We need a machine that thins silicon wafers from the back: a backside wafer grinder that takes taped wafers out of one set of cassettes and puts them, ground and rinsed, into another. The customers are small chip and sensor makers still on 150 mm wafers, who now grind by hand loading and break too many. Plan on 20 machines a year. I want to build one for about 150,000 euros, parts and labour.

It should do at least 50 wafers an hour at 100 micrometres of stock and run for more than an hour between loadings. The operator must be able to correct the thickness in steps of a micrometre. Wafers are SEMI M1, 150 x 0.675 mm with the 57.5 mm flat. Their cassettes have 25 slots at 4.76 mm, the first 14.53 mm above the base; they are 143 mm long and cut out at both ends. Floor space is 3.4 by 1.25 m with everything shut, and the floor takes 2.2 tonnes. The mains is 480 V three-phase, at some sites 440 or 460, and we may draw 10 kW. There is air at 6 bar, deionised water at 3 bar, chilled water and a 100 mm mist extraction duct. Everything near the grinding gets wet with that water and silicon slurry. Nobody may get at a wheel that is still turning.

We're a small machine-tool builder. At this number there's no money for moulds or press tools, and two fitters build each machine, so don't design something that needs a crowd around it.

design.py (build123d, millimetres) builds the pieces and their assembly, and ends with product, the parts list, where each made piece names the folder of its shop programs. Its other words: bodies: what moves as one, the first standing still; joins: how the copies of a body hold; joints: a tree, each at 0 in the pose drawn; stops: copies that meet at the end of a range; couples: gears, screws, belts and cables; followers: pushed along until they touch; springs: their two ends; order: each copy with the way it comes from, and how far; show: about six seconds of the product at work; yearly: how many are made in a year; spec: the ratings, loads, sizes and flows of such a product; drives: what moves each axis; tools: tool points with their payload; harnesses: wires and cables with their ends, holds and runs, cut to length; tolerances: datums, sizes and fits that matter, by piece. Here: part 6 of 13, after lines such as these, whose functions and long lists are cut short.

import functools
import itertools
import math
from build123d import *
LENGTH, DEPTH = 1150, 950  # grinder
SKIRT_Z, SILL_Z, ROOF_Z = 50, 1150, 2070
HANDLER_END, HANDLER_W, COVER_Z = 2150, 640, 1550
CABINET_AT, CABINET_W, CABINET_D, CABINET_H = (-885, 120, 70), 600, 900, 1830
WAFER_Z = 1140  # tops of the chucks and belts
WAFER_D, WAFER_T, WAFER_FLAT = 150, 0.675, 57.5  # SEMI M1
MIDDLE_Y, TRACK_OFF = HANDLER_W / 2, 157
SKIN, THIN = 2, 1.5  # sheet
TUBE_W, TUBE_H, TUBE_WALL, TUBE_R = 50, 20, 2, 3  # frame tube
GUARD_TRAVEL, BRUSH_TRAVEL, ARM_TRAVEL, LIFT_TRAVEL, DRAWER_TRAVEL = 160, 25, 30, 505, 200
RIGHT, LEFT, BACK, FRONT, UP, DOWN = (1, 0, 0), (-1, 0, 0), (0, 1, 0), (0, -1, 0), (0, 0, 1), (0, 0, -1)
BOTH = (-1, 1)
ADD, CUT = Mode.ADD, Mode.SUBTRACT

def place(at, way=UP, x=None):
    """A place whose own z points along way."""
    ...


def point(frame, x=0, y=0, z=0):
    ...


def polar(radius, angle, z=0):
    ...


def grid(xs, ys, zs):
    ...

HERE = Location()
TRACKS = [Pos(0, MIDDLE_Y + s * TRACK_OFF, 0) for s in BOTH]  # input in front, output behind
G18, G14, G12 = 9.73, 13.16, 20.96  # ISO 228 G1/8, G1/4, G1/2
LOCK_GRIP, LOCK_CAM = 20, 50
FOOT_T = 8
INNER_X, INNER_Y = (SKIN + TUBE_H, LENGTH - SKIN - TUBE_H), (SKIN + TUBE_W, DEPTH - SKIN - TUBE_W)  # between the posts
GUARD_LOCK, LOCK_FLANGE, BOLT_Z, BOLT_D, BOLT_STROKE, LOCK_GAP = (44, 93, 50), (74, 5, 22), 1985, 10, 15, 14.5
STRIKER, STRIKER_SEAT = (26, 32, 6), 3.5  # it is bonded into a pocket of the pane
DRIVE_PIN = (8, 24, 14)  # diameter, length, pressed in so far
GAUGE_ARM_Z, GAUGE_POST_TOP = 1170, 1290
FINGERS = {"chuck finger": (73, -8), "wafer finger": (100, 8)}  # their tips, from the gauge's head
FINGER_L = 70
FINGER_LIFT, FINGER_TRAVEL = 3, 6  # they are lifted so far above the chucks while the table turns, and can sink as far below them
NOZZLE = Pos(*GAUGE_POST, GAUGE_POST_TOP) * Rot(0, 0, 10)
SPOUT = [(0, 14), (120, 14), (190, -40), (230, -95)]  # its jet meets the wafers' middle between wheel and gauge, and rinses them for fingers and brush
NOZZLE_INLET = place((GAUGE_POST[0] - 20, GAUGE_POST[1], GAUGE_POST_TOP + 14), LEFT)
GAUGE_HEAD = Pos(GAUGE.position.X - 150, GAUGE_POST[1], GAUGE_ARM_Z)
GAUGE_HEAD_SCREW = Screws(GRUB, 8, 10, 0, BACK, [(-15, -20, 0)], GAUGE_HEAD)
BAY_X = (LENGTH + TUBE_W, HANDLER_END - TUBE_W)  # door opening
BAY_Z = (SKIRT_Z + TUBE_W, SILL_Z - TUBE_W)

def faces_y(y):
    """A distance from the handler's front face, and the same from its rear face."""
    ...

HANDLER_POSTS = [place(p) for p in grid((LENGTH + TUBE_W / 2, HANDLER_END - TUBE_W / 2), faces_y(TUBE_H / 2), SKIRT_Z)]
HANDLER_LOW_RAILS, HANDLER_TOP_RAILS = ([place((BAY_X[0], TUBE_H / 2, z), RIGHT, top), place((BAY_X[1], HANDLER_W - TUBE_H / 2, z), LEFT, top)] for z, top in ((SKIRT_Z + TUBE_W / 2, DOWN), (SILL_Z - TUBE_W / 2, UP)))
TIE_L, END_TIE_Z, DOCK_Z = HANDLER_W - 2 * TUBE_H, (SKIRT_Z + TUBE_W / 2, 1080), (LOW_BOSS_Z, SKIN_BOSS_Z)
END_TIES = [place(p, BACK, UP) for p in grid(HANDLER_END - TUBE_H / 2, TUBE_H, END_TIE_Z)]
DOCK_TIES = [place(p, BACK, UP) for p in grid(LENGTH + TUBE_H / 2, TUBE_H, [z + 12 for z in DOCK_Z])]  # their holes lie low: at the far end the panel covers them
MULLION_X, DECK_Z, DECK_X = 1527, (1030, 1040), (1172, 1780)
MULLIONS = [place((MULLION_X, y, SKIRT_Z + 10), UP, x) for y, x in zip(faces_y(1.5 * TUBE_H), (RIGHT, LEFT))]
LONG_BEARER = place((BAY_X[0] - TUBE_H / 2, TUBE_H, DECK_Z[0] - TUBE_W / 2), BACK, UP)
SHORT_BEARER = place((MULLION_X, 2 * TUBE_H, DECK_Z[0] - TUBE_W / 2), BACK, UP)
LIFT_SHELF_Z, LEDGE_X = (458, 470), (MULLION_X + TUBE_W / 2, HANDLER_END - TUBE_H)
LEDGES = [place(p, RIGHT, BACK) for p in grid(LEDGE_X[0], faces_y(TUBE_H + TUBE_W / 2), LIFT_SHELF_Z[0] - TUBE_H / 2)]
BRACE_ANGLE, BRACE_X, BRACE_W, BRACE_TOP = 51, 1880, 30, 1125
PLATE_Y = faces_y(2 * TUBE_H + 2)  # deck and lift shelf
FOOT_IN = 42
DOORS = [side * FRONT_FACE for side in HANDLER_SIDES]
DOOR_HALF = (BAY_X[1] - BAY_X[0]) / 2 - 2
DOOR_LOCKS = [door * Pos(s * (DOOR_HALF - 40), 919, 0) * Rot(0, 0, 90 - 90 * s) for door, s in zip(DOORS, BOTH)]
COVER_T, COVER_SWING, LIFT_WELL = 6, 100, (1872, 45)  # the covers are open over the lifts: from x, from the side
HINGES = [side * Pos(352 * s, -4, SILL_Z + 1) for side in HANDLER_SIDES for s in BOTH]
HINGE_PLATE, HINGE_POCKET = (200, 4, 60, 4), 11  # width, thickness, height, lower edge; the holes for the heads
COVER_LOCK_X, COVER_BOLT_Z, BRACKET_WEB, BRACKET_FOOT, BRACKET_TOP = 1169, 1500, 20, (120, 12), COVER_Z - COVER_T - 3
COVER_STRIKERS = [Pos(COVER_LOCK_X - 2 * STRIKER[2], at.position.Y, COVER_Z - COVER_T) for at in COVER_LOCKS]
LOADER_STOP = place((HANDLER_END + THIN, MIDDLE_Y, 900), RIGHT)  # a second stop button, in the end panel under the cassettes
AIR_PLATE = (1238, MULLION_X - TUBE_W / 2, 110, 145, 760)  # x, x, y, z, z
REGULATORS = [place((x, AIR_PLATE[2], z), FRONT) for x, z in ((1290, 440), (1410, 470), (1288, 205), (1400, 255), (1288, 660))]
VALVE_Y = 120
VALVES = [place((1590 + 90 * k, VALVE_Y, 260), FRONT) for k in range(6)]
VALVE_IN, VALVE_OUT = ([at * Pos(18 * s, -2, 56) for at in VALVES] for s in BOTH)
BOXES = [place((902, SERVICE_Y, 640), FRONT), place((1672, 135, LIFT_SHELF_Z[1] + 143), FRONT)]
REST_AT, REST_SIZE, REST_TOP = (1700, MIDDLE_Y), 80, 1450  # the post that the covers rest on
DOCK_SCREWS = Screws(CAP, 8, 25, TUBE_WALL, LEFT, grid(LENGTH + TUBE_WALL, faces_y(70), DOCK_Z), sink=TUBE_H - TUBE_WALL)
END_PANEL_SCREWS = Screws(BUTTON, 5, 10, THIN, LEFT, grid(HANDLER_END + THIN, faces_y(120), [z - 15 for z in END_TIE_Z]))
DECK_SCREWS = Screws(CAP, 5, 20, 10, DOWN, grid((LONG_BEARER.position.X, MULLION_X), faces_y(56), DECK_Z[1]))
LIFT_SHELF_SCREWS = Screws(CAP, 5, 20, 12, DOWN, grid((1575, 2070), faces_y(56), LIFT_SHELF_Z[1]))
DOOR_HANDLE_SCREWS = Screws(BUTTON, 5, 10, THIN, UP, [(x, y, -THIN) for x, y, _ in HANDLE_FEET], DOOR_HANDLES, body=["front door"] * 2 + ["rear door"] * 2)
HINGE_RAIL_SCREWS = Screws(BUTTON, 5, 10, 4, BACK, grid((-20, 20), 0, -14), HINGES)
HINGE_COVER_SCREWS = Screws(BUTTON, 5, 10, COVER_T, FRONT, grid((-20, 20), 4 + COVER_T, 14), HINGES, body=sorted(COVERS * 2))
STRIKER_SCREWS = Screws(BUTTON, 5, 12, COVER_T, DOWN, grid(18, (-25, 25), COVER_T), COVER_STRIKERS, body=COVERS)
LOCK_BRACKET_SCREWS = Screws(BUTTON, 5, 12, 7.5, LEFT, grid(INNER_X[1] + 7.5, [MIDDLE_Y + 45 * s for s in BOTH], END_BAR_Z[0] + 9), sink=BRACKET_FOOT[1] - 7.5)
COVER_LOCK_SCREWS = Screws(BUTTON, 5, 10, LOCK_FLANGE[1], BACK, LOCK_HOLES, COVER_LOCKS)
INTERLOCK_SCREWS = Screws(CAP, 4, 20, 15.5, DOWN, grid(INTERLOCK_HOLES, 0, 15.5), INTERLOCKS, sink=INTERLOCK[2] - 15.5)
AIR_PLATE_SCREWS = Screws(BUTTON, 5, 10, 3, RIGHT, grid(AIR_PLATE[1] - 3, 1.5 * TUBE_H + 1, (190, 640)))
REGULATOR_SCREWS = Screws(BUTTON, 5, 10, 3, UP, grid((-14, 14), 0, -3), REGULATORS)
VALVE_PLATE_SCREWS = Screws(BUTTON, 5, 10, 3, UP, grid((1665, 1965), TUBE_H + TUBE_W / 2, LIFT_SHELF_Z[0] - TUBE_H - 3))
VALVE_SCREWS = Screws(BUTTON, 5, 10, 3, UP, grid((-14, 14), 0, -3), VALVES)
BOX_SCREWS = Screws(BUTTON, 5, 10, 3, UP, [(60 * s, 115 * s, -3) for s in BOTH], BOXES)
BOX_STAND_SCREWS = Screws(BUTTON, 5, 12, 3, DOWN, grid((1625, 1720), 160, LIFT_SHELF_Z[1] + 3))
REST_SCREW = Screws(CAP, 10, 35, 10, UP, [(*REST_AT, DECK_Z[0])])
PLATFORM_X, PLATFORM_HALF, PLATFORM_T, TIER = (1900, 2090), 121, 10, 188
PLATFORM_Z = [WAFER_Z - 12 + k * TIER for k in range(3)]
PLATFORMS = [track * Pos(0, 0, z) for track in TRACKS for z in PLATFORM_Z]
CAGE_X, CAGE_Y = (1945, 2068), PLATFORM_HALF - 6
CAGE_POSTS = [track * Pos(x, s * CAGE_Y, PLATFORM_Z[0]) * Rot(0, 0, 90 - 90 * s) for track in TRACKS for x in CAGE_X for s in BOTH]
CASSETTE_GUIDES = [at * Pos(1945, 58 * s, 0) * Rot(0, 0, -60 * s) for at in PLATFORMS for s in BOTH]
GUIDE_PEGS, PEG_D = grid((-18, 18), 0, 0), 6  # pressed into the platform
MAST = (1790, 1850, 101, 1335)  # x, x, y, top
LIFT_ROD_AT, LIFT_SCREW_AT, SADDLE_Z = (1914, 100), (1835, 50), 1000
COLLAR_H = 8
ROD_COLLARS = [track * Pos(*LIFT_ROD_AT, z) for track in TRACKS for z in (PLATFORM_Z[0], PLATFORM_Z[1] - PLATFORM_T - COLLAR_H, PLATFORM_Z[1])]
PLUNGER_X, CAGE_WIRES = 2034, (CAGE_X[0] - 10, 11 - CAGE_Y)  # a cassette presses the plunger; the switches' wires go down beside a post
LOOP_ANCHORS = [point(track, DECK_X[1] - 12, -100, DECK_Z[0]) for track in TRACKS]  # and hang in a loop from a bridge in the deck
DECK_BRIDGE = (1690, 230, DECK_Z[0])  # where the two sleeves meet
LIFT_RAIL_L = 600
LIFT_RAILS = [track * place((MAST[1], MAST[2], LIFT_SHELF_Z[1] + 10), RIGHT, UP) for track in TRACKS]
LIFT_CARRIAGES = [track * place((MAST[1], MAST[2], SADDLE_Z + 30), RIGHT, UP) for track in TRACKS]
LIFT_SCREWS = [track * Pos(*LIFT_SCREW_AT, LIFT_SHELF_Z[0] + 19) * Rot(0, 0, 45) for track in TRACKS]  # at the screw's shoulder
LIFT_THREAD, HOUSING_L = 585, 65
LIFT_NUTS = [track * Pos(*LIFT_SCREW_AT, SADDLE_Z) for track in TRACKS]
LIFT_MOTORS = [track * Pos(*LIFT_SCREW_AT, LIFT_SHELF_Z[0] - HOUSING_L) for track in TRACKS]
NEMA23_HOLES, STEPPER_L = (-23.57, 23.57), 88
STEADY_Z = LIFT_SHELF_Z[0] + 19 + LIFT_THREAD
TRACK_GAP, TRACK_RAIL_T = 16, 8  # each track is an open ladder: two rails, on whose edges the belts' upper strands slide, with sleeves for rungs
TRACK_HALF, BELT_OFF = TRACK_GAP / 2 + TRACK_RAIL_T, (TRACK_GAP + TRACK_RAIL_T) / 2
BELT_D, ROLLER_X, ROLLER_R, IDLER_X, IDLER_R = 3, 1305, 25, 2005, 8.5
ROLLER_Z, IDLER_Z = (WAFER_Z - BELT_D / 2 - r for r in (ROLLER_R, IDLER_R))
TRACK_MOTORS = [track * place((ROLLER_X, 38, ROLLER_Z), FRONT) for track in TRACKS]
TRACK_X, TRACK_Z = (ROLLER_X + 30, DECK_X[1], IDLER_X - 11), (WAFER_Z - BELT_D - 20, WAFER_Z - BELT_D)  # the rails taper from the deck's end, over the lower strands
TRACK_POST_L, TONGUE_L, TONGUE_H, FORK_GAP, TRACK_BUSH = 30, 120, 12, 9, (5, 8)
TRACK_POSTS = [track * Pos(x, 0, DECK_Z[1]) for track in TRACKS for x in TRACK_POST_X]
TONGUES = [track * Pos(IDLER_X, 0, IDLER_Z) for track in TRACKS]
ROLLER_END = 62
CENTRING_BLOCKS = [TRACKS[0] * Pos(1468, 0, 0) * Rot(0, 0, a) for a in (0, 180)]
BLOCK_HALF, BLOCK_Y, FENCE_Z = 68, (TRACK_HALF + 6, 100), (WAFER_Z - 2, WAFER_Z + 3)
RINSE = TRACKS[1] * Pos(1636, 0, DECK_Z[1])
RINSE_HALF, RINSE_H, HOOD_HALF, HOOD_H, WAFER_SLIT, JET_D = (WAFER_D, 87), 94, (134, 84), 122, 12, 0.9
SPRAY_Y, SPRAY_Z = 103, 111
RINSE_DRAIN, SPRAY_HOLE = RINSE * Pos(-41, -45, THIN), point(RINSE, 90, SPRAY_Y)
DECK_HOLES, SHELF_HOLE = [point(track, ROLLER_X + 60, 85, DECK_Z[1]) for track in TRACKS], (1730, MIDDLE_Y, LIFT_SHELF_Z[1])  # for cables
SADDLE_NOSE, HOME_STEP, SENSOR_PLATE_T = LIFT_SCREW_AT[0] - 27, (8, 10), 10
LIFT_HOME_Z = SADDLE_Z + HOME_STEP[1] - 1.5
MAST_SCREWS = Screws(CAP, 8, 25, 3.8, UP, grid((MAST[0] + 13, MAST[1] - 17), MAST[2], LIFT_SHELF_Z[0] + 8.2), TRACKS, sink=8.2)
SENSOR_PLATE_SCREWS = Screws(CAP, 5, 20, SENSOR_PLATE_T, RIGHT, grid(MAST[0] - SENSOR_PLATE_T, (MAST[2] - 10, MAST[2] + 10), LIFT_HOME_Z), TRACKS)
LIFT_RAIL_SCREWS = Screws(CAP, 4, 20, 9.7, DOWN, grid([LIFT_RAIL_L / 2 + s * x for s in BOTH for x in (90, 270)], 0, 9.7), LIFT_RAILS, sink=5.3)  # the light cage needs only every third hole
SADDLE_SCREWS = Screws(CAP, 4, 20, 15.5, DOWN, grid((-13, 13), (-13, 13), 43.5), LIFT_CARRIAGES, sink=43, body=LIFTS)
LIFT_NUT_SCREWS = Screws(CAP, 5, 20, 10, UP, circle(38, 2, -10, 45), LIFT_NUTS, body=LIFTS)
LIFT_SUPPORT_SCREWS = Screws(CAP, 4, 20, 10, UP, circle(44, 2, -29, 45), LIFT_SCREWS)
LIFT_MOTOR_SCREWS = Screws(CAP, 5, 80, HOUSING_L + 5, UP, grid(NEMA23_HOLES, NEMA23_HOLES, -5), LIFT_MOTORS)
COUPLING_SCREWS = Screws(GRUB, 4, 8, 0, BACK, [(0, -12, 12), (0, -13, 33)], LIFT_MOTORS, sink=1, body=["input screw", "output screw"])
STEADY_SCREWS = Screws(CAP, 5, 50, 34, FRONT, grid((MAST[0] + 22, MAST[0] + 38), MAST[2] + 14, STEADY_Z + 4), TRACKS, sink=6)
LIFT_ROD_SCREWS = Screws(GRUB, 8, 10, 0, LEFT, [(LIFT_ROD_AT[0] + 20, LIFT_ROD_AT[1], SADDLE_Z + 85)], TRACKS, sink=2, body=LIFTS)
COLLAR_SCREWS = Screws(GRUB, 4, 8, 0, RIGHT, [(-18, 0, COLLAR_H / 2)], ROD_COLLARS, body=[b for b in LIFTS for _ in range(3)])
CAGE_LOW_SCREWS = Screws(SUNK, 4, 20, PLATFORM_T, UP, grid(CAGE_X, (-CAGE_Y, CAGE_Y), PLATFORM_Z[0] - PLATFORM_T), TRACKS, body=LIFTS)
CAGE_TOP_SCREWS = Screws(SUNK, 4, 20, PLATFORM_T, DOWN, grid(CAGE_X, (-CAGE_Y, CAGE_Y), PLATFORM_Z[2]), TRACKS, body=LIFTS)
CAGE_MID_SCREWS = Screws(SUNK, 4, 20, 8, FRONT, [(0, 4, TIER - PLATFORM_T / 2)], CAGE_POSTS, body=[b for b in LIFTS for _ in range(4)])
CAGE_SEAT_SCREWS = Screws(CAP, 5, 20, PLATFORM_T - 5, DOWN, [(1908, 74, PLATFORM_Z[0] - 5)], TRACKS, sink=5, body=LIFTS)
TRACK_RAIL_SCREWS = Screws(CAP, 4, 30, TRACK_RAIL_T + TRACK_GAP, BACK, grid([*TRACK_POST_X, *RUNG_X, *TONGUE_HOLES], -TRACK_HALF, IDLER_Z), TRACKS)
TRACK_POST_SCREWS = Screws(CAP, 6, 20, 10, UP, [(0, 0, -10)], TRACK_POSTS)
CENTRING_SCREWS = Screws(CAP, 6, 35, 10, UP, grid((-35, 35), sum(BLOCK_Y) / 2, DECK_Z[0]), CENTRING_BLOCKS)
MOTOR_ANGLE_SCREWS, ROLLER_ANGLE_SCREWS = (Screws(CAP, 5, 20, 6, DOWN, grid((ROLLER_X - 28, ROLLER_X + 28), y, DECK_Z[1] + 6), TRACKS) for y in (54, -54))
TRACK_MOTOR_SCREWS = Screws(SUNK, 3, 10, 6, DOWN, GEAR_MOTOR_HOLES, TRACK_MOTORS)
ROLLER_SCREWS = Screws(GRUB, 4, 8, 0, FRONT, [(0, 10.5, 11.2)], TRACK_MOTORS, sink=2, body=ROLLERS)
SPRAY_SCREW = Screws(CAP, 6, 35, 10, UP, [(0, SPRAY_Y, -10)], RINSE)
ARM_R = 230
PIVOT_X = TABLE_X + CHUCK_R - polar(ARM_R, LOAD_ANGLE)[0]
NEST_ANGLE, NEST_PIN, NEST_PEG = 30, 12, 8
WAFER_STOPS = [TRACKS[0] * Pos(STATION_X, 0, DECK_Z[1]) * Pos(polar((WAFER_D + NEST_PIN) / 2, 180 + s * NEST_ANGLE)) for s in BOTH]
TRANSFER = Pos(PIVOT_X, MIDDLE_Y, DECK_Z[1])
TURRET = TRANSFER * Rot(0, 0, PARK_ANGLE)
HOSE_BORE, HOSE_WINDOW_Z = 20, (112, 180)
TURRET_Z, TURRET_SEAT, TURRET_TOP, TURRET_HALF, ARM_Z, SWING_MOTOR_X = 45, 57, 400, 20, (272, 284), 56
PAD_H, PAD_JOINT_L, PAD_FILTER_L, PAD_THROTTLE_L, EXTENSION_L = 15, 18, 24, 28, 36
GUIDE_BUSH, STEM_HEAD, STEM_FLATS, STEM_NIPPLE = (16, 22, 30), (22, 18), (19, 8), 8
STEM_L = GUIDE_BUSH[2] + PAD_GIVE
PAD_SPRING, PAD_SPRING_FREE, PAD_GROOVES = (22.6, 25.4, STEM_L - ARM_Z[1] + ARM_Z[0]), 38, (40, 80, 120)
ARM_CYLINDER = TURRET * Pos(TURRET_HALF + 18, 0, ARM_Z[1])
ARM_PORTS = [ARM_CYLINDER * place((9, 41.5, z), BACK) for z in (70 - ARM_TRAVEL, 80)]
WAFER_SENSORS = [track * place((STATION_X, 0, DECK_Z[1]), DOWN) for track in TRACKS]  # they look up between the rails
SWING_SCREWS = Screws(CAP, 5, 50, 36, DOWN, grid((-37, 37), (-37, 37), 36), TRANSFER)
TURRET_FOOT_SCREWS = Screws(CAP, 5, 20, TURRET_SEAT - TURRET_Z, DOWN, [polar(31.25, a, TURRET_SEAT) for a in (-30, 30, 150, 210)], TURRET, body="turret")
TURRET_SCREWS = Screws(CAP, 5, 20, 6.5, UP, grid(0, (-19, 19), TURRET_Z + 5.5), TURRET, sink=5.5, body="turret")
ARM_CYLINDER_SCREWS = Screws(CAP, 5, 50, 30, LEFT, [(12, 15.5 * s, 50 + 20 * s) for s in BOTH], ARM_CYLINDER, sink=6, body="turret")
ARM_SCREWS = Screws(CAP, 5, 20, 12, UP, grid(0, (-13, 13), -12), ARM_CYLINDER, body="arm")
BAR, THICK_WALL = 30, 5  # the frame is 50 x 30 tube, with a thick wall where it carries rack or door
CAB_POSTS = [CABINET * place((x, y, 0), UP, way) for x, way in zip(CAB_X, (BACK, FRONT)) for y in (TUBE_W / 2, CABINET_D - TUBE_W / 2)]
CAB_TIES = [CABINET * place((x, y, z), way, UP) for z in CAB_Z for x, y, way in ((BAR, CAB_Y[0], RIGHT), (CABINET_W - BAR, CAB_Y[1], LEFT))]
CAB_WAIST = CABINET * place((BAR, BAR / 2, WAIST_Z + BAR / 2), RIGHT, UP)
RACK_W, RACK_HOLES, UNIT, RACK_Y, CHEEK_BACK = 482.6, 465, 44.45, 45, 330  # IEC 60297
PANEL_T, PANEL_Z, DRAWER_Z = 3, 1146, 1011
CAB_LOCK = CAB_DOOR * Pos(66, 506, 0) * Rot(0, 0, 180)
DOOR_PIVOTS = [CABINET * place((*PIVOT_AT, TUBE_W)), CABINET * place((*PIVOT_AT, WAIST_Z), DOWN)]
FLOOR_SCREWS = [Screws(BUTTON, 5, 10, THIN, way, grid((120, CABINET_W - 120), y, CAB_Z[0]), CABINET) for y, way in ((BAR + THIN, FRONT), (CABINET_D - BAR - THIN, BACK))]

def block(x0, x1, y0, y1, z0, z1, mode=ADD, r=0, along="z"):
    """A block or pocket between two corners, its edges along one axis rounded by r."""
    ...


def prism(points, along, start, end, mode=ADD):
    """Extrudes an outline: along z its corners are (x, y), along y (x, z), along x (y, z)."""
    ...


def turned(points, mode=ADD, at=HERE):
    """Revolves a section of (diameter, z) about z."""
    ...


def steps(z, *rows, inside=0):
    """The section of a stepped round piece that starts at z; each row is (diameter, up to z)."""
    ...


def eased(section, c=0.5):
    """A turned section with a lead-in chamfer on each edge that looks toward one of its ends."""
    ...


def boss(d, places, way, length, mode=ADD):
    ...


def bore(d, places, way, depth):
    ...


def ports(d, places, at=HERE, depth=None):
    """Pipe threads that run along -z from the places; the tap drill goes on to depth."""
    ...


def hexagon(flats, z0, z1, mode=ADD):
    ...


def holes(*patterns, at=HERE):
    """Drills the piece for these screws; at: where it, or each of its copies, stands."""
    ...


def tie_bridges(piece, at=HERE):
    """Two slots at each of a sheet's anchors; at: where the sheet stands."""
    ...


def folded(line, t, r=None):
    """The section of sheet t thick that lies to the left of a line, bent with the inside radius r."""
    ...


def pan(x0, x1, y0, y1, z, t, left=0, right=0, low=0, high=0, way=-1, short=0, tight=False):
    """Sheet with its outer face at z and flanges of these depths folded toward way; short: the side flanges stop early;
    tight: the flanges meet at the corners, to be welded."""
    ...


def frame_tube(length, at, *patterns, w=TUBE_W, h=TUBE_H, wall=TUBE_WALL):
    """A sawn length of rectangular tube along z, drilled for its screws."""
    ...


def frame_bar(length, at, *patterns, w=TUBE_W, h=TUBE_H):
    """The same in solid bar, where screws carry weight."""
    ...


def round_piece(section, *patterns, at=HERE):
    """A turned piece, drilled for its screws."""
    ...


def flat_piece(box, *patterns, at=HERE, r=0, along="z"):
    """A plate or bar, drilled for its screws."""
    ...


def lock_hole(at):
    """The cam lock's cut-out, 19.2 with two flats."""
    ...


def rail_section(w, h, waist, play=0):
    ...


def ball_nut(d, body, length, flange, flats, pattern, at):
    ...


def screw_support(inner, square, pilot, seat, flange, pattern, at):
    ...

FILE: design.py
def make_gauge_head():
    """With the table at rest it lets both fingers down: one on the wafer, the other on the chuck's rim."""
    with BuildPart() as head:
        block(-30, 50, -20, 20, -15, 15, r=4)
        bore(20, (0, 0, 0), LEFT, 30)
        for x, y in FINGERS.values():
            block(x - FINGER_L - 0.05, x - FINGER_L + 14.05, y - 4.05, y + 4.05, -5 - FINGER_TRAVEL, 12, CUT)
            block(x - FINGER_L + 14, 50, y - 3.1, y + 3.1, -4.5 - FINGER_TRAVEL, 2.5, CUT)
        holes(GAUGE_HEAD_SCREW, at=GAUGE_HEAD)
    return head.part


def make_gauge_finger():
    ball = WAFER_Z + FINGER_LIFT + 1.5 - GAUGE_ARM_Z
    with BuildPart() as finger:
        block(-FINGER_L, 14 - FINGER_L, -4, 4, -5, 12)
        block(14 - FINGER_L, 3, -3, 3, -4, 2)
        boss(2, (0, 0, ball), UP, -ball)
        with Locations((0, 0, ball)):
            Sphere(1.5)
    return finger.part


def make_coolant_nozzle():
    with BuildPart() as nozzle:
        turned(steps(-14, (12, 0), (26, 26)))
        with BuildLine(Plane.XZ, mode=Mode.PRIVATE) as spout:
            FilletPolyline(*SPOUT, radius=30)
        with BuildSketch(Plane.YZ):
            with Locations((0, 14)):
                Circle(8)
        sweep(path=spout.wire())
        with BuildSketch(Plane.YZ):
            with Locations((0, 14)):
                Circle(3)
        sweep(path=spout.wire(), mode=CUT)
        turned([(1.5, -1), (13, -1), (5, 14), (1.5, 14)], at=place(tuple(spout.wire() @ 1), tuple(spout.wire() % 1), BACK))
        turned(steps(-12, (14, 0)), at=NOZZLE.inverse() * NOZZLE_INLET)
        turned(steps(-23, (5, -13), (8, 0)), CUT, NOZZLE.inverse() * NOZZLE_INLET)
    return nozzle.part


# ================================================================ handler frame, doors and covers
def make_handler_post():
    return frame_tube(SILL_Z - SKIRT_Z, HANDLER_POSTS)


def make_handler_rail():
    """As a low rail it is turned over, and the hinges' holes vent it."""
    return frame_tube(BAY_X[1] - BAY_X[0], HANDLER_TOP_RAILS, HINGE_RAIL_SCREWS)


def make_end_tie():
    """Drilled for both ends of the handler: for its panel, and for docking to the grinder."""
    return frame_tube(TIE_L, END_TIES + DOCK_TIES, END_PANEL_SCREWS, DOCK_SCREWS)


def make_mullion():
    return frame_tube(SILL_Z - SKIRT_Z - 20, MULLIONS, AIR_PLATE_SCREWS, INTERLOCK_SCREWS)


def make_long_bearer():
    return frame_bar(TIE_L, LONG_BEARER, DECK_SCREWS)


def make_short_bearer():
    return frame_bar(TIE_L - 2 * TUBE_H, SHORT_BEARER, DECK_SCREWS)


def make_ledge():
    return frame_bar(LEDGE_X[1] - LEDGE_X[0], LEDGES, LIFT_SHELF_SCREWS, VALVE_PLATE_SCREWS)


def make_brace():
    run = LEDGE_X[1] - BRACE_X - 2
    dx, dz, _ = polar(1, BRACE_ANGLE)
    with BuildPart() as brace:
        with BuildSketch(Plane(origin=(-30 * dx, 0, -30 * dz), z_dir=(dx, 0, dz), x_dir=BACK)):
            RectangleRounded(TUBE_H, BRACE_W, TUBE_R)
            RectangleRounded(TUBE_H - 2 * TUBE_WALL, BRACE_W - 2 * TUBE_WALL, 1, mode=CUT)
        extrude(amount=run / dx + 60)
        block(-50, run, -TUBE_H, TUBE_H, 0, 2 * run, Mode.INTERSECT)  # both ends mitred
    return brace.part


def make_foot_plate():
    with BuildPart() as plate:
        block(1, 61, 1, 61, -FOOT_T, 0, r=4)
        bore(12, (FOOT_IN, FOOT_IN, 0), DOWN, FOOT_T)
    return plate.part

def make_wide_tab():
    return flat_piece((12, 311, 0, 4, -105, 0), r=4, along="y")


def make_small_tab():
    return flat_piece((-28, 28, 0, 4, -30, 30), r=4, along="y")


def make_end_panel():
    with BuildPart() as panel:
        block(HANDLER_END, HANDLER_END + THIN, *faces_y(TUBE_H), SKIRT_Z + 4, END_TIE_Z[1] - 4, r=2, along="x")
        bore(22.3, point(LOADER_STOP), LEFT, THIN)
        holes(END_PANEL_SCREWS)
    return panel.part


def make_front_handler_door():
    with BuildPart() as door:
        pan(-DOOR_HALF, DOOR_HALF, BAY_Z[0] + 0.1, BAY_Z[1] - 2, 0, THIN, *[LOCK_GRIP - 0.2] * 4)
        lock_hole(DOORS[0].inverse() * DOOR_LOCKS[0])
        holes(DOOR_HANDLE_SCREWS, at=DOORS[0])
    return door.part


def make_rear_handler_door():
    with BuildPart() as door:
        mirror(make_front_handler_door(), about=Plane.YZ)
    return door.part


def smoked_cover():
    with BuildPart() as cover:
        prism(folded([(MIDDLE_Y - 1, COVER_Z), (0, COVER_Z), (0, SILL_Z + 2)], COVER_T, 10), "x", LENGTH + 3, HANDLER_END)
        block(LIFT_WELL[0], HANDLER_END + 20, LIFT_WELL[1], HANDLER_W, COVER_Z - COVER_T, COVER_Z, CUT, r=10)
        holes(HINGE_COVER_SCREWS, STRIKER_SCREWS)
    return cover.part


def make_front_smoked_cover():
    return smoked_cover()


def make_rear_smoked_cover():
    with BuildPart() as cover:
        mirror(smoked_cover(), about=Plane.XZ.offset(-MIDDLE_Y))
    return cover.part


def make_hinge_fixed_leaf():
    with BuildPart() as leaf:
        block(-30, 30, 0, 4, -23, -4.1, r=3, along="y")
        for s in BOTH:
            block(10.1 * s, 27 * s, 0, 3.5, -5, 0)
            boss(7.9, (10.1 * s, 0, 0), (s, 0, 0), 19.9)
        boss(4, (-11, 0, 0), RIGHT, 22)
        holes(HINGE_RAIL_SCREWS, at=HINGES[0])
    return leaf.part


def make_hinge_moving_leaf():
    with BuildPart() as leaf:
        block(-30, 30, 0, 4, 4.1, 23, r=3, along="y")
        prism([(0, 0), (3.5, 0), (3.5, 9), (-4, 8), polar(9, 270 - COVER_SWING)[:2]], "x", -10, 10)  # its heel is the stop
        boss(7.9, (-10, 0, 0), RIGHT, 20)
        bore(4.05, (-10, 0, 0), RIGHT, 20)
        holes(HINGE_COVER_SCREWS, at=HINGES[0])
    return leaf.part


def make_hinge_plate():
    w, t, h, z = HINGE_PLATE
    with BuildPart() as plate:
        block(-w / 2, w / 2, 4 + COVER_T, 4 + COVER_T + t, z, z + h, r=8, along="y")
        bore(HINGE_POCKET, [point(HINGES[0].inverse() * seat) for seat in HINGE_COVER_SCREWS.seats[0]], BACK, t)
    return plate.part


def make_lock_bracket():
    (w, t), x, web = BRACKET_FOOT, INNER_X[1], BRACKET_WEB / 2
    half = [(x, w / 2), (x + t, w / 2), (x + t, web, 8), (COVER_LOCK_X + LOCK_FLANGE[2] + 4, web)]
    with BuildPart() as bracket:
        prism([(u, MIDDLE_Y + s * v, *r) for s in BOTH for u, v, *r in half[::-s]], "z", COVER_BOLT_Z - LOCK_FLANGE[0] / 2, BRACKET_TOP)
        bore(COVER_LOCK_SCREWS.d, [point(seat) for seat in COVER_LOCK_SCREWS.seats[0]], BACK, 2 * BRACKET_WEB)  # tapped through, for both locks
        holes(LOCK_BRACKET_SCREWS)
    return bracket.part


def make_cover_striker():
    t, z = STRIKER[2], COVER_BOLT_Z - COVER_Z + COVER_T
    with BuildPart() as striker:
        block(0, 30, -35, 35, -t, 0, r=3)
        prism([(-16, 0), (-16, z - 16, 8), (16, z - 16, 8), (16, 0)], "x", 0, t)
        bore(BOLT_D + 6, (0, 0, z), RIGHT, t)
        holes(STRIKER_SCREWS, at=COVER_STRIKERS[0])
    return striker.part


def make_air_plate():
    x0, x1, y, z0, z1 = AIR_PLATE
    with BuildPart() as plate:
        prism(folded([(x1, TUBE_H + 2), (x1, y + 3), (x0, y + 3)], 3), "z", z0, z1)
        block(x0 + 100, x1 + 20, 0, y + 3, z1 - 100, z1 + 20, CUT, r=10, along="y")
        tie_bridges("Air plate")
        holes(AIR_PLATE_SCREWS, REGULATOR_SCREWS)
    return plate.part


def make_regulator(bowl):
    with BuildPart() as regulator:
        block(-30, 30, -22, 22, 0, 58, r=5, along="y")
        turned([(0, -bowl - 18), (10, -bowl - 18), (10, -bowl), (44, 10 - bowl), (44, 34), (30, 44), (40, 48), (40, 75), (0, 75)], at=place((0, 0, 30), BACK, LEFT))
        boss(42, (0, 0, 58), UP, 22)  # gauge
        for s in BOTH:
            bore(G14, (30 * s, 0, 30), (-s, 0, 0), 10)
        holes(REGULATOR_SCREWS, at=REGULATORS[0])
    return regulator.part


def make_valve_plate():
    top = LIFT_SHELF_Z[0] - TUBE_H
    with BuildPart() as plate:
        prism(folded([(VALVE_Y + 3, 190), (VALVE_Y + 3, top), (TUBE_H + 10, top)], 3), "x", LEDGE_X[0] + 4, BAY_X[1] - 20)
        tie_bridges("Valve plate")
        holes(VALVE_PLATE_SCREWS, VALVE_SCREWS)
    return plate.part


def make_solenoid_valve():
    with BuildPart() as valve:
        block(-34, 34, -25, 20, 0, 56, r=6)
        prism([(-18, 20), (18, 20), (32, 62, 4), (-32, 62, 4)], "z", 6, 56)  # the coil and its socket
        block(-14, 14, 62, 90, 14, 44, r=3)
        turned(steps(-70, (20, -60), (46, -25)), at=place((0, 0, 28), BACK, LEFT))
        bore(G14, [point(VALVES[0].inverse() * at) for at in (VALVE_IN[0], VALVE_OUT[0])], DOWN, 10)
        holes(VALVE_SCREWS, at=VALVES[0])
    return valve.part


def make_air_valve():
    """Switched off, it vents its outlet through the silencer."""
    with BuildPart() as body:
        add(make_solenoid_valve())
        turned(steps(56, (11, 60), (9, 72)), at=Pos(0, 12))
    return body.part


def make_box_stand():
    x, y, _ = BOXES[1].position
    with BuildPart() as stand:
        prism(folded([(y, LIFT_SHELF_Z[1] + 275), (y, LIFT_SHELF_Z[1]), (y + 42, LIFT_SHELF_Z[1])], 3), "x", x - 75, x + 75)
        holes(BOX_SCREWS, BOX_STAND_SCREWS)
    return stand.part


def make_deck():
    with BuildPart() as deck:
        block(*DECK_X, *PLATE_Y, *DECK_Z, r=5)
        block(PIVOT_X + SWING_MOTOR_X - 24, PIVOT_X + SWING_MOTOR_X + 24, MIDDLE_Y - 24, MIDDLE_Y + 24, *DECK_Z, CUT, r=5)
        bore(30, [point(TRANSFER), *DECK_HOLES], DOWN, 10)  # hoses and cables
        bore(12, [point(at) for at in WAFER_SENSORS], DOWN, 10)
        bore(34, point(RINSE_DRAIN), DOWN, 70)
        bore(16, SPRAY_HOLE, DOWN, 10)
        bore(NEST_PEG, [point(at) for at in WAFER_STOPS], DOWN, 10)
        bore(7, [(x, y + 7 * s, z) for x, y, z in (*LOOP_ANCHORS, DECK_BRIDGE) for s in BOTH], UP, 10)
        holes(DECK_SCREWS, REST_SCREW, TRACK_POST_SCREWS, CENTRING_SCREWS, MOTOR_ANGLE_SCREWS, ROLLER_ANGLE_SCREWS, SPRAY_SCREW, SWING_SCREWS)
    return deck.part


def make_rest_post():
    return frame_tube(REST_TOP - DECK_Z[1] - 2 * FOOT_T, HERE, w=REST_SIZE, h=REST_SIZE, wall=3)


def make_rest_post_end():
    with BuildPart() as end:
        block(-REST_SIZE / 2, REST_SIZE / 2, -REST_SIZE / 2, REST_SIZE / 2, 0, FOOT_T, r=4)
        bore(10, (0, 0, 0), UP, FOOT_T)
    return end.part


def make_cover_rest():
    top = COVER_Z - COVER_T - REST_TOP
    return round_piece(steps(-12, (10, -3), (7.7, 0), (42, 45), (10, top - 8), (40, top)))


# ================================================================ cassette lifts and belt tracks
def make_lift_shelf():
    with BuildPart() as shelf:
        block(LEDGE_X[0] + 6, BAY_X[1] - 10, *PLATE_Y, *LIFT_SHELF_Z, r=5)
        bore(36, [point(at) for at in LIFT_SCREWS], DOWN, 19)
        turned([(0, 0), (28, 0), (24, -2), (24, -12), (0, -12)], CUT, Pos(SHELF_HOLE))  # countersunk where the cables bend over it
        holes(LIFT_SHELF_SCREWS, BOX_STAND_SCREWS, MAST_SCREWS, LIFT_SUPPORT_SCREWS, LIFT_MOTOR_SCREWS)
    return shelf.part


def make_lift_mast():
    x0, x1, y, top = MAST
    return flat_piece((x0, x1, y - 20, y + 20, LIFT_SHELF_Z[1], top), MAST_SCREWS, LIFT_RAIL_SCREWS, STEADY_SCREWS, SENSOR_PLATE_SCREWS, at=TRACKS[0])


def make_sensor_plate():
    with BuildPart() as plate:
        block(MAST[0] - SENSOR_PLATE_T, MAST[0], LIFT_SCREW_AT[1] - 15, MAST[2] + 20, LIFT_HOME_Z - 15, LIFT_HOME_Z + 15, r=3, along="x")
        bore(12, (MAST[0], LIFT_SCREW_AT[1], LIFT_HOME_Z), LEFT, SENSOR_PLATE_T)
        holes(SENSOR_PLATE_SCREWS, at=TRACKS[0])
    return plate.part


def make_lift_rail():
    with BuildPart() as rail:
        prism(rail_section(15, 15, 11), "x", 0, LIFT_RAIL_L)
        holes(LIFT_RAIL_SCREWS, at=LIFT_RAILS[0])
    return rail.part


def make_lift_carriage():
    with BuildPart() as carriage:
        block(-30.7, 30.7, -16.5, 16.5, 4.3, 26)
        block(-19.7, 19.7, -17, 17, 4.3, 28)
        prism(rail_section(15, 15, 11, 0.05), "x", -31, 31, CUT)
        holes(SADDLE_SCREWS, at=LIFT_CARRIAGES[0])
    return carriage.part


def make_lift_saddle():
    x = MAST[1] + 28
    with BuildPart() as saddle:
        block(x, x + 58, 66, PLATFORM_HALF, SADDLE_Z, PLATFORM_Z[0] - PLATFORM_T)
        prism([(SADDLE_NOSE, 28, 8), (x + 20, 28, 8), (x + 58, 66), (x + 58, 90), (x, 90), (x, 76, 7), (SADDLE_NOSE, 76, 8)], "z", SADDLE_Z, SADDLE_Z + 25)
        bore(28, (*LIFT_SCREW_AT, SADDLE_Z), UP, 25)
        block(SADDLE_NOSE, SADDLE_NOSE + HOME_STEP[0], 0, PLATFORM_HALF, SADDLE_Z + HOME_STEP[1], SADDLE_Z + 25, CUT)
        bore(20, (*LIFT_ROD_AT, SADDLE_Z + 55), UP, 70)
        holes(SADDLE_SCREWS, LIFT_NUT_SCREWS, LIFT_ROD_SCREWS, CAGE_SEAT_SCREWS, at=TRACKS[0])
    return saddle.part


def make_screw_steady():
    with BuildPart() as steady:
        block(MAST[0] + 14, LIFT_SCREW_AT[0] + 19, 31, MAST[2] - 20, STEADY_Z - 2, STEADY_Z + 10, r=3)
        bore(22, (*LIFT_SCREW_AT, STEADY_Z - 2), UP, 2)
        bore(26, (*LIFT_SCREW_AT, STEADY_Z), UP, 10)
        holes(STEADY_SCREWS, at=TRACKS[0])
    return steady.part


def make_coupling_housing():
    """It centres the motor and guards the coupling; two side holes lead to the coupling's screws."""
    with BuildPart() as housing:
        turned(steps(0, (80, HOUSING_L)))
        turned(steps(0, (38.2, HOUSING_L - 16), (59, HOUSING_L)), CUT)
        bore(8, [point(LIFT_MOTORS[0].inverse() * seat) for seat in COUPLING_SCREWS.seats[0]], FRONT, 30)
        holes(LIFT_MOTOR_SCREWS, at=LIFT_MOTORS[0])
    return housing.part


def make_stepper_case():
    with BuildPart() as case:
        block(-28.2, 28.2, -28.2, 28.2, -STEPPER_L, 0, r=2)
        for x, y, _ in grid(BOTH, BOTH, 0):
            block(18.5 * x, 30 * x, 18.5 * y, 30 * y, -STEPPER_L, -5, CUT)
        boss(38.1, (0, 0, 0), UP, 1.6)
        turned(steps(-45.05, (30.1, -9.95), (8.1, 2)), CUT)
        holes(LIFT_MOTOR_SCREWS, at=LIFT_MOTORS[0])
    return case.part


def make_stepper_shaft():
    return round_piece(steps(-45, (30, -10), (8, 21)))


def make_lift_ball_screw():
    return round_piece(steps(-57, (10, -42), (12, 0), (16, LIFT_THREAD), (10.01, LIFT_THREAD + 11)))


def make_lift_ball_nut():
    return ball_nut(16, 28, 42, 48, 40, LIFT_NUT_SCREWS, LIFT_NUTS[0])


def make_lift_support():
    return screw_support(19, 44, 36, 17, 10, LIFT_SUPPORT_SCREWS, LIFT_SCREWS[0])


def make_coupling():
    with BuildPart() as coupling:
        turned(steps(7, (25, 18), (21, 28), (25, 39)))
        turned(steps(7, (8, 23), (10, 39)), CUT)
        holes(COUPLING_SCREWS, at=LIFT_MOTORS[0])
    return coupling.part


def make_lift_rod():
    return round_piece(eased(steps(SADDLE_Z + 55, (19.95, MAST[3])), 1))


def make_rod_collar():
    with BuildPart() as collar:
        turned(eased(steps(0, (32, COLLAR_H), inside=20)))
        holes(COLLAR_SCREWS, at=ROD_COLLARS[0])
    return collar.part


def make_cassette_switch():
    with BuildPart() as switch:
        block(-6, 6, -8, 14, 0, 12, r=1.5)
        turned(steps(-PLATFORM_T - 2, (3, 1 - PLATFORM_T), (8, 0)))
    return switch.part


def platform(level, *patterns):
    x0, x1 = PLATFORM_X
    block(x0, x1, -PLATFORM_HALF, PLATFORM_HALF, -PLATFORM_T, 0)
    block(x1 - 12, x1, -78, 78, 0, 5)  # the cassette's back stop
    block(x0 - 20, IDLER_X + 16, -TRACK_HALF - 7, TRACK_HALF + 7, -PLATFORM_T, 0, CUT, r=6)  # the track reaches in here
    bore(8, (PLUNGER_X, 0, 0), DOWN, PLATFORM_T)
    bore(PEG_D, [point(PLATFORMS[0].inverse() * at, *p) for at in CASSETTE_GUIDES[:2] for p in GUIDE_PEGS], DOWN, PLATFORM_T)
    holes(*patterns, at=PLATFORMS[level])


def make_low_platform():
    with BuildPart() as plate:
        platform(0, CAGE_LOW_SCREWS, CAGE_SEAT_SCREWS)
        bore(20, (*LIFT_ROD_AT, 0), DOWN, PLATFORM_T)
        bore(9, (*CAGE_WIRES, 0), DOWN, PLATFORM_T)
    return plate.part


def make_middle_platform():
    with BuildPart() as plate:
        platform(1, CAGE_MID_SCREWS)
        bore(20, (*LIFT_ROD_AT, 0), DOWN, PLATFORM_T)
        bore(9, (*CAGE_WIRES, 0), DOWN, PLATFORM_T)
        for x, s, _ in grid(CAGE_X, BOTH, 0):
            block(x - 14.5, x + 14.5, s * (CAGE_Y - 4), s * (PLATFORM_HALF + 5), -PLATFORM_T, 0, CUT, r=4.5)
    return plate.part


def make_top_platform():
    with BuildPart() as plate:
        platform(2, CAGE_TOP_SCREWS)
    return plate.part


def make_cage_post():
    return flat_piece((-10, 10, -4, 4, 0, 2 * TIER - PLATFORM_T), CAGE_LOW_SCREWS, CAGE_TOP_SCREWS, CAGE_MID_SCREWS, at=CAGE_POSTS[0])


def make_cassette_guide():
    with BuildPart() as guide:
        block(-27, 27, -7, 7, 0, 8)
        for s in BOTH:
            bore(4, [(x, 7.6 * s, 0) for x in (-24, -12, -4, 4, 12, 24)], UP, 8)
        boss(PEG_D + 0.08, GUIDE_PEGS, DOWN, 8)
    return guide.part


def track_rail(side):
    """The screws pass the front rail and the cross members, and are tapped into the rear rail."""
    (x0, taper, x1), (z0, z1) = TRACK_X, TRACK_Z
    with BuildPart() as rail:
        prism([(x0, z0, 2), (taper, z0), (x1, IDLER_Z - TONGUE_H / 2, 2), (x1, z1, 2), (x0, z1, 2)], "y", *sorted((side * TRACK_GAP / 2, side * TRACK_HALF)))
        holes(TRACK_RAIL_SCREWS, at=TRACKS[0])
    return rail.part


def make_front_track_rail():
    return track_rail(-1)


def make_rear_track_rail():
    return track_rail(1)


def make_track_post():
    top = IDLER_Z + TONGUE_H / 2 - DECK_Z[1]
    return flat_piece((-TRACK_POST_L / 2, TRACK_POST_L / 2, -TRACK_GAP / 2, TRACK_GAP / 2, 0, top), TRACK_POST_SCREWS, TRACK_RAIL_SCREWS, at=TRACK_POSTS[0])


def make_track_tongue():
    """It closes the end that reaches into the cassette; its fork carries the idler's bush."""
    nose = TONGUE_H / 2
    with BuildPart() as tongue:
        block(nose - TONGUE_L, nose, -TRACK_GAP / 2, TRACK_GAP / 2, -nose, nose)
        block(-2 * nose, 2 * nose, -FORK_GAP / 2, FORK_GAP / 2, -nose, nose, CUT)
        bore(TRACK_BUSH[1], (0, -TRACK_GAP / 2, 0), BACK, TRACK_GAP)
        holes(TRACK_RAIL_SCREWS, at=TONGUES[0])
    return tongue.part


def make_wafer_stop():
    top, peg = WAFER_Z + 7 - DECK_Z[1], NEST_PEG + 0.08
    return round_piece([(0, -10), (peg - 1, -10), (peg, -9), (peg, 0), (NEST_PIN, 0), (NEST_PIN, top - 2), (NEST_PIN - 2, top), (0, top)])


def make_motor_angle():
    z = DECK_Z[1]
    with BuildPart() as angle:
        prism([(32, z), (64, z), (64, z + 6), (38, z + 6, 9), (38, ROLLER_Z + 14), (32, ROLLER_Z + 14)], "x", ROLLER_X - 35, ROLLER_X + 35)
        bore(12.2, (ROLLER_X, 32, ROLLER_Z), BACK, 6)
        holes(MOTOR_ANGLE_SCREWS, TRACK_MOTOR_SCREWS, at=TRACKS[0])
    return angle.part


def make_roller_angle():
    z = DECK_Z[1]
    with BuildPart() as angle:
        prism([(-28, z), (-28, ROLLER_Z + 14), (-38, ROLLER_Z + 14), (-38, z + 6, 9), (-64, z + 6), (-64, z)], "x", ROLLER_X - 35, ROLLER_X + 35)
        bore(DRIVE_PIN[0], (ROLLER_X, -28, ROLLER_Z), FRONT, 10)
        holes(ROLLER_ANGLE_SCREWS, at=TRACKS[0])
    return angle.part


def make_drive_roller():
    with BuildPart() as roller:
        turned(steps(7, (24, 14), (2 * ROLLER_R, ROLLER_END)))
        with Locations(*[(0, 0, 38 + s * BELT_OFF) for s in BOTH]):
            Torus(ROLLER_R, BELT_D / 2, mode=CUT)
        bore(6, (0, 0, 7), UP, 15)
        bore(DRIVE_PIN[0] + 0.1, (0, 0, ROLLER_END), DOWN, 12)
        holes(ROLLER_SCREWS, at=TRACK_MOTORS[0])
    return roller.part


def make_idler_pulley():
    with BuildPart() as pulley:
        turned(steps(TRACK_GAP / 2 + 0.2, (2 * IDLER_R, TRACK_HALF), inside=TRACK_BUSH[0] - 0.1))
        with Locations((0, 0, BELT_OFF)):
            Torus(IDLER_R, BELT_D / 2, mode=CUT)
    return pulley.part


def make_belt():
    span = IDLER_X - ROLLER_X
    slope = 2 * math.degrees(math.atan((ROLLER_R - IDLER_R) / span))
    large, small = Pos(ROLLER_X, ROLLER_Z), Pos(IDLER_X, IDLER_Z)
    with BuildPart() as belt:
        with BuildLine(Plane.XZ):
            around = [point(centre, *polar(r, a))[:2] for centre, r, angles in ((small, IDLER_R, (90, 0, slope - 90)), (large, ROLLER_R, (slope - 90, 180, 90))) for a in angles]
            Line(around[5], around[0])
            ThreePointArc(*around[:3])
            Line(around[2], around[3])
            ThreePointArc(*around[3:])
        with BuildSketch(Plane.YZ.offset(ROLLER_X)):
            with Locations((0, ROLLER_Z + ROLLER_R)):
                Circle(BELT_D / 2)
        sweep()
    return belt.part


def make_centring_block():
    half, fence, edge = BLOCK_HALF, WAFER_D / 2 + 0.4, BLOCK_Y[1]
    with BuildPart() as guide:
        block(-half, half, *BLOCK_Y, DECK_Z[1], FENCE_Z[0])
        prism([(-half, edge), (-half, fence + 4), (15 - half, fence), (half - 15, fence), (half, fence + 4), (half, edge)], "z", *FENCE_Z)
        holes(CENTRING_SCREWS, at=CENTRING_BLOCKS[0])
    return guide.part


def make_rinse_tray():
    (x, y), notch = RINSE_HALF, TRACK_HALF + 3
    with BuildPart() as tray:
        pan(-x, x, -y, y, 0, THIN, RINSE_H, RINSE_H, RINSE_H, RINSE_H + WAFER_SLIT, way=1, tight=True)
        block(-x, x, -notch, notch, 45, 2 * RINSE_H, CUT, r=4, along="x")  # the rails and the belts pass
        bore(20.2, point(RINSE.inverse() * RINSE_DRAIN), DOWN, THIN)
        with Locations(RINSE.inverse() * TRACK_POSTS[3]):  # it is bedded on the deck in silicone, which also seals it round this post
            Box(TRACK_POST_L + 0.4, TRACK_GAP + 0.4, 4 * THIN, mode=CUT)
    return tray.part


def make_rinse_hood():  # it lifts off
    x, y = HOOD_HALF
    with BuildPart() as hood:
        pan(-x, x, -y, y, HOOD_H, THIN, *[HOOD_H - RINSE_H - WAFER_SLIT] * 2, *[HOOD_H - THIN] * 2)
        block(-5, 5, y - THIN, y, -10, SPRAY_Z + 4.5, CUT, r=4, along="y")  # the spray bar passes
    return hood.part


def make_tray_outlet():
    return round_piece([(16, 1), (26, 0.4), (26, 0), (20, 0), (20, -14), (14.2, -14), (14.2, -34), (7.5, -34), (7.5, -3)])


def make_spray_block():
    with BuildPart() as post:
        block(-15, 15, SPRAY_Y - 15, SPRAY_Y + 15, 0, SPRAY_Z + 18)
        bore(8, (0, SPRAY_Y - 15, SPRAY_Z), BACK, 10)
        bore(5, (0, SPRAY_Y - 5, SPRAY_Z), BACK, 5)
        ports(G18, [Pos(0, SPRAY_Y, SPRAY_Z + 18)], depth=22)
        holes(SPRAY_SCREW, at=RINSE)
    return post.part


def make_spray_bar():
    with BuildPart() as bar:
        boss(7.95, (0, 0, 0), UP, 170)
        bore(5, (0, 0, 0), UP, 166)
        bore(JET_D, [(0, 0, z) for z in range(38, 160, 20)], FRONT, 4)
    return bar.part


# ================================================================ transfer arm
def make_swing_table_case():
    with BuildPart() as case:
        block(-45, 45, -45, 45, 0, 36, r=4)
        block(40, SWING_MOTOR_X + 26, -26, 26, 0, 30, r=4)
        block(SWING_MOTOR_X - 21, SWING_MOTOR_X + 21, -21, 21, -170, 0, r=4)
        turned(steps(0, (33, 9.95), (70.1, 25.05), (60.1, 36)), CUT)
        holes(SWING_SCREWS, at=TRANSFER)
    return case.part


def make_swing_table_flange():
    return round_piece(steps(10, (70, 25), (60, 36.5), (72, TURRET_Z), inside=33), TURRET_FOOT_SCREWS, at=TURRET)


def make_turret_foot():
    return round_piece(steps(TURRET_Z, (78, TURRET_SEAT), inside=HOSE_BORE), TURRET_FOOT_SCREWS, TURRET_SCREWS, at=TURRET)


def make_turret():
    half = HOSE_BORE / 2 + 1
    with BuildPart() as turret:
        block(-TURRET_HALF, TURRET_HALF, -27.5, 27.5, TURRET_SEAT, TURRET_TOP)
        bore(HOSE_BORE, (0, 0, HOSE_WINDOW_Z[0] + half), DOWN, HOSE_WINDOW_Z[0])  # the hoses come up the axis
        block(-half, TURRET_HALF, -half, half, *HOSE_WINDOW_Z, CUT, r=7, along="x")
        holes(TURRET_SCREWS, ARM_CYLINDER_SCREWS, at=TURRET)
    return turret.part


def make_arm_cylinder():
    with BuildPart() as body:
        block(-18, 18, -41.5, 41.5, 16, 86, r=3)
        bore(12.1, grid(0, (-27, 27), 16), UP, 70)
        turned(steps(16, (10.1, 70 - ARM_TRAVEL), (20.1, 80)), CUT)
        bore(4, [point(ARM_CYLINDER.inverse() * at) for at in ARM_PORTS], FRONT, 41.5)
        holes(ARM_CYLINDER_SCREWS, at=ARM_CYLINDER)
    return body.part


def make_arm_piston():
    with BuildPart() as piston:
        block(-15, 15, -40, 40, 0, 10, r=3)
        boss(12, grid(0, (-27, 27), 10), UP, 74)
        turned(steps(10, (10, 70), (20, 80)))
        holes(ARM_SCREWS, at=ARM_CYLINDER)
    return piston.part

def make_transfer_arm():
    with BuildPart() as arm:
        prism([(TURRET_HALF + 3, -22, 4), (ARM_R + 18, -18, 12), (ARM_R + 18, 18, 12), (TURRET_HALF + 3, 22, 4)], "z", *ARM_Z)
        bore(GUIDE_BUSH[1], (ARM_R, 0, ARM_Z[0]), UP, 12)
        holes(ARM_SCREWS, at=TURRET)
    return arm.part


def make_suction_stem():
    """It slides in the arm's bush and hangs by its head; its foot is a nipple of ISO 228 G1/8."""
    (head, h), (flats, depth) = STEM_HEAD, STEM_FLATS
    top = STEM_L + h
    with BuildPart() as stem:
        turned(eased(steps(-STEM_NIPPLE, (G18, -2), (8.4, 0), (GUIDE_BUSH[0] - 0.06, STEM_L), (head, top), inside=5)))
        for s in BOTH:
            block(-head, head, s * flats / 2, s * head, top - depth, top, CUT)
        ports(G14, [Pos(0, 0, top)])
    return stem.part


def through_fitting(length):
    """ISO 228 G1/8: a nipple under a fitting's body, a port in its top, and the passage between them."""
    boss(G18, (0, 0, 0), DOWN, 6)
    bore(5, (0, 0, -6), UP, length)
    ports(G18, [Pos(0, 0, length)])


def make_pad_joint():
    """Its bonded rubber waist lets the pad settle flat on the wafer."""
    with BuildPart() as body:
        hexagon(19, 0, 6)
        turned(steps(6, (15, PAD_JOINT_L)))
        hexagon(17, PAD_JOINT_L - 7, PAD_JOINT_L)
        through_fitting(PAD_JOINT_L)
    return body.part


def make_pad_filter():
    with BuildPart() as body:
        hexagon(17, 0, 5)
        turned(eased(steps(5, (25, 9), (23, PAD_FILTER_L - 5), (25, PAD_FILTER_L)), 1))
        through_fitting(PAD_FILTER_L)
    return body.part


def make_pad_throttle():
    """The suction passes freely; the needle, with its lock nut and knob, sets the puff that frees the wafer."""
    with BuildPart() as needle:
        turned(eased(steps(0, (12, 14), (5, 20), (11, 26))))
        hexagon(10, 14, 17)
    with BuildPart() as body:
        hexagon(17, 0, PAD_THROTTLE_L)
        block(-10, 10, -10, 10, 5, PAD_THROTTLE_L - 5, r=2)
        add(place((0, 0, PAD_THROTTLE_L / 2), FRONT) * needle.part)
        through_fitting(PAD_THROTTLE_L)
    return body.part


def make_pad_extension():
    with BuildPart() as body:
        turned(eased(steps(0, (14, EXTENSION_L - 3), (26, EXTENSION_L))))
        hexagon(17, 8, 22)
        through_fitting(EXTENSION_L)
    return body.part


def make_pad_spring():
    return round_piece(steps(0, PAD_SPRING[1:], inside=PAD_SPRING[0]))


def make_suction_pad():  # for a SEMI M1 wafer of 150
    with BuildPart() as pad:
        turned([(5, 0), (146, 0), (146, 6), (40, 10), (40, PAD_H), (5, PAD_H)])
        ports(G18, [Pos(0, 0, PAD_H)])
        for d in PAD_GROOVES:
            turned(steps(0, (d + 3, 1), inside=d - 3), CUT)
        block(-PAD_GROOVES[-1] / 2, PAD_GROOVES[-1] / 2, -1.5, 1.5, 0, 1, CUT)
    return pad.part


# ================================================================ control cabinet
def make_cabinet_post():
    """All four are alike, so that a door can be hung either way, in front or behind."""
    z = CAB_LOCK.position.Z - CABINET_AT[2]
    with BuildPart() as post:
        add(frame_tube(CABINET_H, CAB_POSTS, h=BAR))
        block(LOCK_GRIP - TUBE_W / 2, LOCK_GRIP + 4 - TUBE_W / 2, -BAR / 2, 0, z - 42, z + 12, CUT, r=1.9, along="y")  # for the lock's cam
    return post.part


def make_cabinet_tie():
    """The one under the door carries its pivot."""
    with BuildPart() as tube:
        add(frame_tube(CABINET_W - 2 * BAR, CAB_TIES, *FLOOR_SCREWS, h=BAR, wall=THICK_WALL))
        bore(5, point(CAB_TIES[0].inverse() * DOOR_PIVOTS[0]), LEFT, 2 * THICK_WALL)
    return tube.part


def make_cabinet_waist():
    with BuildPart() as bar:
        add(frame_bar(CABINET_W - 2 * BAR, CAB_WAIST, w=BAR, h=BAR))
        turned(steps(-12, (4.2, -9), (5, 0)), CUT, CAB_WAIST.inverse() * DOOR_PIVOTS[1])
    return bar.part


def make_rack_header():
    z = PANEL_Z + 14 * UNIT
    return flat_piece((BAR + 1, CABINET_W - BAR - 1, BAR, RACK_Y - PANEL_T, z, z + 30))
